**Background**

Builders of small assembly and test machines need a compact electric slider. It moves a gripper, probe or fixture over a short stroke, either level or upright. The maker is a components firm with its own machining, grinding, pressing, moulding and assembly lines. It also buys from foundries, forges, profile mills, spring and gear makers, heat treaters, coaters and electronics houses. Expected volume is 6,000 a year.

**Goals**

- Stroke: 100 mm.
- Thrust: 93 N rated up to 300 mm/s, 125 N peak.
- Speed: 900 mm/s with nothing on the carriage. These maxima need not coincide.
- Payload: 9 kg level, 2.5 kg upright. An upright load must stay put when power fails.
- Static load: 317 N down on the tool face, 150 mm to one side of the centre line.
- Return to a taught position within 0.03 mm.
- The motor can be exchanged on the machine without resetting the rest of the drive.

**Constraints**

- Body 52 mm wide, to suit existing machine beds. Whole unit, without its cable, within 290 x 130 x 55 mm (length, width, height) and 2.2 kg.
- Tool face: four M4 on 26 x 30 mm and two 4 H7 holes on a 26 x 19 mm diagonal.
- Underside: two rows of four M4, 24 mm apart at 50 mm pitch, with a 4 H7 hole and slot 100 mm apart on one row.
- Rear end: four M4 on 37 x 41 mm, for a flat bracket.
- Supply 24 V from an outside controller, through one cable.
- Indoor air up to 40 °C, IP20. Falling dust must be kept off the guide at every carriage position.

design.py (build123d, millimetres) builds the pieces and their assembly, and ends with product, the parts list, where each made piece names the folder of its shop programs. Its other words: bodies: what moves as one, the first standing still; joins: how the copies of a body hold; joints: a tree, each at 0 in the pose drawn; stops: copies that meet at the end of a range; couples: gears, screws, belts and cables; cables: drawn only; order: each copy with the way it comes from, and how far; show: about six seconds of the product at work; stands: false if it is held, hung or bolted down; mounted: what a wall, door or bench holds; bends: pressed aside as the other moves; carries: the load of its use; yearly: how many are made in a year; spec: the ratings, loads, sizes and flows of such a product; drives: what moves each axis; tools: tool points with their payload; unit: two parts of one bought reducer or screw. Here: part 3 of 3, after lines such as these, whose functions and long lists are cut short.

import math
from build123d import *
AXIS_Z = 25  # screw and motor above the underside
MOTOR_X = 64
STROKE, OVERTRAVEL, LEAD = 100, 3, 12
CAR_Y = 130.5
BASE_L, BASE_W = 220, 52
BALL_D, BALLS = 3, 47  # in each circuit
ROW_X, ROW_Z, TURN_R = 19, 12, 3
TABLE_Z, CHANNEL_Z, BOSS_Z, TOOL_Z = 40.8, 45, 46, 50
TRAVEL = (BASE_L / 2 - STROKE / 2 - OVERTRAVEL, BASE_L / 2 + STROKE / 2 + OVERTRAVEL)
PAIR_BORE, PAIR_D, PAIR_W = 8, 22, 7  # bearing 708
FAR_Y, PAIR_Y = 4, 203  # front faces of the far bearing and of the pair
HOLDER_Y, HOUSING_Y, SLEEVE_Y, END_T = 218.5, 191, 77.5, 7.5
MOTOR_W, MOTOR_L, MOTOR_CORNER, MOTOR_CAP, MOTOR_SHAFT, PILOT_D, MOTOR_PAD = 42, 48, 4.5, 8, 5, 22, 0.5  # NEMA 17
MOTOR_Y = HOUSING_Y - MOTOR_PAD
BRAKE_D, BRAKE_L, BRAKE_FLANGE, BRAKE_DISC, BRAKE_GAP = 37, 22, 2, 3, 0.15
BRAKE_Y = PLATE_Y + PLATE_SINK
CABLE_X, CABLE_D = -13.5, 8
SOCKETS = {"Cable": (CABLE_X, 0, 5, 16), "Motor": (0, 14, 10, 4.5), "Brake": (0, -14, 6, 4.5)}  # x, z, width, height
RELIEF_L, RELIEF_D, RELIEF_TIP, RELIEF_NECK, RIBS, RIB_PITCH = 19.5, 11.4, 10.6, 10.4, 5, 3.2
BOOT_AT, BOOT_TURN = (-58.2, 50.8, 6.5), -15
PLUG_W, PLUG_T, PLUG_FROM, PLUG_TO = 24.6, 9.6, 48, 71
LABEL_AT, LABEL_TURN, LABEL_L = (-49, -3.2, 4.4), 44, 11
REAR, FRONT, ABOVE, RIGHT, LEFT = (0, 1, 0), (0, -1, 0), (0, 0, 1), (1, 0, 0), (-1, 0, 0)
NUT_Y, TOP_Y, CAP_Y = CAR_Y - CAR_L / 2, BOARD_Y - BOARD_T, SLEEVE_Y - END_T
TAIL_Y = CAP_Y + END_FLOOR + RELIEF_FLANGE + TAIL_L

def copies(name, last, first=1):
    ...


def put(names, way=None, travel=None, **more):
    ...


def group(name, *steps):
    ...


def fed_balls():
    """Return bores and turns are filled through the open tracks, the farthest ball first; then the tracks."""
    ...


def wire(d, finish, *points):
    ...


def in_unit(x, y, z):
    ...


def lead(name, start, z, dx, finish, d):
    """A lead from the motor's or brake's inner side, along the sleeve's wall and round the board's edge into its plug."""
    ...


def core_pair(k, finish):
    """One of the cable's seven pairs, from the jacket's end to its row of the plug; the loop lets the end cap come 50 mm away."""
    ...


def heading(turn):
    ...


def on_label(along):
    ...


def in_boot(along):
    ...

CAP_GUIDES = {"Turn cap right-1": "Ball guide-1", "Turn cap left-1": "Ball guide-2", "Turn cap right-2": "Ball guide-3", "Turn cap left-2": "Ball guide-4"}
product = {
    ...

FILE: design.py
    "bodies": {
        "frame": ["Base-1"],
        "carriage": ["Carriage-1", "Ball nut-1", "Strip guide-1", "Carriage cover-1", *copies("Carriage rail", 2), *copies("Turn cap right", 2), *copies("Turn cap left", 2), *copies("Ball guide", 4),
                     *copies("Turn cap screw", 4), *copies("Ball", 2 * BALLS), *copies("Nut screw", 4), "Buffer-2", *copies("Strip shoe", 2), *copies("Shoe spring", 4), *copies("Carriage cover screw", 2)],
        "screw": ["Ball screw-1", "Far bearing inner-1", "Circlip-1", *copies("Thrust bearing inner", 2), "Screw spacer-1", "Lock nut-1", "Pulley-1", *copies("Pulley set screw", 2)],
        "rotor": ["Motor rotor-1", "Brake rotor-1", "Code wheel-1", "Wheel set screw-1", "Coupling motor hub-1", "Coupling disc-1", "Coupling pulley hub-1", "Coupling clamp screw-1", "Coupling set screw-1", "Pulley shaft-1",
                  *copies("Pulley bearing inner", 2), "Circlip-2", "Pulley-2", *copies("Pulley set screw", 4, 3)],
    },
    "joins": [
        *[[name, "Base-1", "glue"] for name in copies("Base rail", 2)],
        *[[name, "Carriage-1", "glue"] for name in copies("Carriage rail", 2)],
        *[[f"Magnet strip-{k}", f"Side cover-{k}", "glue"] for k in (1, 2)],
        *[[name, "Base-1", "press"] for name in copies("Dowel", 4)],
        *[[guide, cap, "press"] for cap, guide in CAP_GUIDES.items()],
        ["Buffer-1", "Front housing-1", "press"], ["Buffer-2", "Carriage-1", "press"],
        ["Encoder sensor-1", "Encoder board-1", "solder"], ["Regulator-1", "Encoder board-1", "solder"],
        ["Coupling motor hub-1", "Motor rotor-1", "clamp"],
        *[[f"{name} socket-1", "Encoder board-1", "solder"] for name in SOCKETS],
        *[[f"{name} plug-1", f"{name} socket-1", "press"] for name in SOCKETS],  # held by their contacts and friction ramps
        ["Strain relief-1", "End cap-1", "snap"], ["Cable tie-1", "Strain relief-1", "clamp"], ["Connector-1", "Connector boot-1", "press"],
    ],
    "joints": [
        {"name": "slide", "type": "slide", "on": "frame", "moves": "carriage", "at": [0, CAR_Y, ROW_Z], "axis": REAR, "range": [TRAVEL[0] - CAR_Y, TRAVEL[1] - CAR_Y]},
        {"name": "screw", "type": "hinge", "on": "frame", "moves": "screw", "at": [0, PAIR_Y + PAIR_W, AXIS_Z], "axis": REAR},
        {"name": "motor", "type": "hinge", "on": "frame", "moves": "rotor", "at": [MOTOR_X, HOLDER_Y, AXIS_Z], "axis": REAR},
    ],
    "stops": [{"joint": "slide", "at": TRAVEL[0] - CAR_Y, "between": ["Ball nut-1", "Buffer-1"]}, {"joint": "slide", "at": TRAVEL[1] - CAR_Y, "between": ["Buffer-2", "Rear housing-1"]}],
    "couples": [
        {"follows": "screw", "drive": "slide", "ratio": -360 / LEAD, "between": ["Ball screw-1", "Ball nut-1"], "unit": True},
        {"follows": "motor", "drive": "screw", "between": ["Pulley-2", "Pulley-1"], "belt": "Belt-1"},
    ],
    # Thrust, speed and payload are maxima that don't come together: 0.2 N m through the 1:1 belt and the 12 mm lead at 90 % gives 93 N, up to about 300 mm/s;
    # 4500 rpm gives 900 mm/s with the carriage empty. The payload is 9 kg level and 2.5 kg upright, where it turns the screw with 0.05 N m against the brake's 0.24.
    # There is no home switch: the controller pushes gently against a buffer, and backs off to the motor's next electrical zero.
    "drives": [{"joint": "slide", "by": ["Motor stator-1", "Motor rotor-1"], "rated": 93, "peak": 125, "speed": 900, "brake": True}],
    "tools": [{"on": "Carriage-1", "at": [0, CAR_Y, TOOL_Z], "payload_kg": 9}],
    "carries": [{"on": ["Carriage-1"], "newtons": 88}],
    "bends": [["Dust strip-1", name] for name in ("Strip guide-1", "Carriage-1", "Carriage cover-1", *copies("Strip shoe", 2), *copies("Shoe spring", 4))],
    # Supply: all rails come from the outside controller (24 V, 3.5 A rated, 4.2 A peak, fused there) through the one cable and its connector, to the board's 14-way plug.
    #   Motor: phases A and B, 24 V chopped to 2 A, from the controller's driver; across the board to the 4-way plug and four leads.
    #   Brake: 24 V, 0.21 A, from the controller's brake output; across the board, with a 30 V suppressor that lets it close quickly, to the 2-way plug and two leads.
    #   Encoder: 24 V, 0.03 A, from the controller, made into 5 V, 0.1 A, by the board's regulator; the sensor is soldered to the board, whose line driver returns two pairs to the counter input.
    #   Shield: to the motor's case through a standoff. The emergency stop at the controller cuts the phases and the brake's 24 V, so the brake closes.
    "cables": [
        wire(CABLE_D, "black rubber", (in_unit(CABLE_X, TAIL_Y, 0), FRONT), (in_unit(CABLE_X, CAP_Y - RELIEF_L, 0), FRONT), ((54, 33, 22), (0.27, -0.93, -0.25)), ((61, -3, 11.5), (0.03, -0.97, -0.24)),
             ((54.5, -26.5, 6), (-0.6, -0.8, -0.12)), ((29, -37.3, 4.4), (-1, 0.08, 0)), ((-2, -28.5, 4.4), (-0.94, 0.33, 0)), ((-26, -19.2, 4.4), (-0.9, 0.43, 0)),
             (on_label(-LABEL_L / 2), heading(LABEL_TURN)), (on_label(LABEL_L / 2), heading(LABEL_TURN)), ((-62, 28, 5), (-0.02, 1, 0.03)), (in_boot(0), heading(BOOT_TURN)), (in_boot(PLUG_FROM), heading(BOOT_TURN))),
        *[core_pair(k, f"{colour} plastic") for k, colour in enumerate(("red", "blue", "green", "white", "orange", "grey", "yellow"))],
        *[lead("Motor", (-MOTOR_W / 2, MOTOR_Y - MOTOR_L + 4), 10 - 1.3 * k, 2 * k - 3, f"{colour} plastic", 1.2) for k, colour in enumerate(("red", "blue", "green", "black"))],
        *[lead("Brake", (-BRAKE_D / 2 + 1.5, BRAKE_Y - BRAKE_L + 6), 1.3 * k - 8, 2 * k - 1, "yellow plastic", 1.2) for k in (0, 1)],
    ],
    # Set screws and the screws of nut, turn caps and brake go in with medium thread locker.
    "order": [
        put("Base-1"),
        # While its epoxy sets, each pair of rails is held by the tracks on a ground gauge bar (the base's is pinned in the dowel holes), so the bond takes up the grooves' error.
        put("Base rail-1", path=[[-5, 0, 0], [0, 0, 20]]), put("Base rail-2", path=[[5, 0, 0], [0, 0, 20]]),
        put(copies("Dowel", 2), REAR, 10), put(copies("Dowel", 4, 3), FRONT, 10),
        *[group(cap, put(cap), put(guide, FRONT if cap.endswith("1") else REAR, 6)) for cap, guide in CAP_GUIDES.items()],
        # The carriage is filled with greased balls on the bench; it goes into the base off a dummy channel, and comes out onto one.
        group("carriage", put("Carriage-1"), put("Carriage rail-1", RIGHT, 6), put("Carriage rail-2", LEFT, 6),
              *[put(f"@{cap}", REAR if cap.endswith("1") else FRONT, 12) for cap in CAP_GUIDES],
              put(copies("Turn cap screw", 2), REAR, 14), put(copies("Turn cap screw", 4, 3), FRONT, 14), put("Buffer-2", REAR, 12), *fed_balls()),
        put("@carriage", FRONT, 180),
        put(["Ball screw-1", "Ball nut-1"], FRONT, 260),
        put("Rear housing-1", REAR, 60), put(copies("Rear screw", 4), REAR, 40),
        *[put([f"Thrust bearing inner-{k}", f"Thrust bearing outer-{k}"], REAR, 55) for k in (1, 2)],
        put("Screw spacer-1", REAR, 40), put("Lock nut-1", REAR, 25), put("Bearing retainer-1", REAR, 40), put(copies("Retainer screw", 4), REAR, 32),
        # The nut's screws are tightened with the carriage run back to the thrust pair, where the screw centres the nut.
        put(copies("Nut screw", 4), FRONT, 110),
        put("Pulley-1", REAR, 20), put("Pulley set screw-1", ABOVE, 25), put("Pulley set screw-2", RIGHT, 25),
        # The front buffer hangs loose on the screw until the carriage pushes it into the housing
        put("Buffer-1", FRONT, 25), put(["Far bearing inner-1", "Far bearing outer-1"], FRONT, 15), put("Circlip-1", FRONT, 10), put("Front housing-1", FRONT, 25), put(copies("Front screw", 4), FRONT, 15),
        put("Belt case-1", REAR, 30), put(copies("Case screw", 4), REAR, 35),
        group("pulley shaft", put("Pulley shaft-1"), put("Coupling pulley hub-1", FRONT, 12), put("Coupling set screw-1", ABOVE, 10)),
        group("pulley holder", put("Pulley holder-1"), put(["Pulley bearing inner-1", "Pulley bearing outer-1"], FRONT, 35), put(["Pulley bearing inner-2", "Pulley bearing outer-2"], REAR, 12),
              put("@pulley shaft", FRONT, 65), put("Circlip-2", REAR, 22), put("Pulley-2", REAR, 20), put("Pulley set screw-3", ABOVE, 25), put("Pulley set screw-4", RIGHT, 25), put("Coupling disc-1", FRONT, 20)),
        put("@pulley holder", FRONT, 260), put(copies("Tension washer", 4), REAR, 26), put(copies("Tension bolt", 4), REAR, 36),
        # With the holder slid in, the slack belt is laid over the flanges; the holder is then pulled out with 25 N and its bolts are tightened.
        put("Belt-1", in_place="threaded"), put("Belt cover-1", REAR, 8), put(copies("Belt cover screw", 4), REAR, 10),
        group("board", put("Encoder board-1"), put("Encoder sensor-1", REAR, 10), put(["Regulator-1", *[f"{name} socket-1" for name in SOCKETS]], FRONT, 10)),
        group("end cap", put("End cap-1"), put("Strain relief-1", REAR, 32), put("Cable tie-1", in_place="tied")),
        # The coupling's hub is set off the motor's pilot with a feeler gauge, and clamped square to the motor with one phase held.
        # A dummy spigot holds its tenon in line with the lock screw's seat while the motor screws are tightened.
        # Here and on the machine, the housing is held turned clockwise, seen from the end cap, while its lock screw is tightened, so the seat's play cancels.
        group("motor unit", put(["Motor caps-1", "Motor stator-1", "Motor rotor-1"]), put("Coupling motor hub-1", REAR, 12), put("Coupling clamp screw-1", RIGHT, 22),
              put("Motor housing-1", REAR, 22), put(copies("Motor screw", 4), REAR, 36),
              put("Brake plate-1", FRONT, 45), put(copies("Standoff", 4), FRONT, 50), put(["Brake body-1", "Brake rotor-1"], FRONT, 45), put(copies("Brake screw", 3), FRONT, 48),
              put("Code wheel-1", FRONT, 15), put("Wheel set screw-1", ABOVE, 22), put("@board", path=[[4, 0, 0], [0, -20, 0]]), put(copies("Board screw", 4), FRONT, 15), put(["Motor plug-1", "Brake plug-1"], FRONT, 10),
              put("Motor sleeve-1", FRONT, 120), put("Cable plug-1", FRONT, 28), put("@end cap", FRONT, 15), put(copies("Tie screw", 2), FRONT, 150)),
        # The motor unit plugs on, and comes off, without the belt being touched; the carriage is nudged until the coupling's tenon finds its slot.
        put("@motor unit", FRONT, 260), put("Motor lock screw-1", ABOVE, 12),
        *[group(f"side cover {k}", put(f"Side cover-{k}"), put(f"Magnet strip-{k}", ABOVE, 5)) for k in (1, 2)],
        put("@side cover 1", path=[[0, 0, 0.3], [11.3, 0, 0], [0, 0, 35]]), put("@side cover 2", LEFT, 22), put(copies("Side cover screw", 4), ABOVE, 18),
        put("Strip guide-1", ABOVE, 12), put("Dust strip-1", ABOVE, 15), put(copies("Strip clamp", 2), ABOVE, 12), put(copies("Clamp screw", 4), ABOVE, 18),
        put(copies("Strip shoe", 2), ABOVE, 12), put(copies("Shoe spring", 4), ABOVE, 12), put("Carriage cover-1", ABOVE, 14), put(copies("Carriage cover screw", 2), ABOVE, 12),
        # The cable is threaded through relief and boot before its contacts are crimped and pushed into the two plugs
        group("plug", put("Connector boot-1"), put("Connector-1", heading(BOOT_TURN), 18)), put("@plug", ABOVE, 55), put("Cable label-1", in_place="wound"),
    ],
    "show": [{"move": {"slide": TRAVEL[1] - OVERTRAVEL - CAR_Y}, "seconds": 1}, {"move": {"slide": TRAVEL[0] + OVERTRAVEL - CAR_Y}, "seconds": 1.8},
             {"move": {"slide": BASE_L / 2 - CAR_Y}, "seconds": 1}, {"move": {"slide": TRAVEL[1] - OVERTRAVEL - CAR_Y}, "seconds": 1.2}, {"move": {"slide": 0}, "seconds": 1}],
    "stands": False,
    "mounted": ["Base-1"],
    "spec": {"grams": 1950, "volts": 24, "ip": 20, "mates": [["Motor housing-1", "NEMA 17"]],
             # Peak thrust, and the static roll moment of 47.5 N m at the full overhang of 150
             "loads": [{"joint": "slide", "newtons": 125}, {"on": "Carriage-1", "newtons": 317, "way": [0, 0, -1], "at": [-150, CAR_Y, TOOL_Z]}]},
}
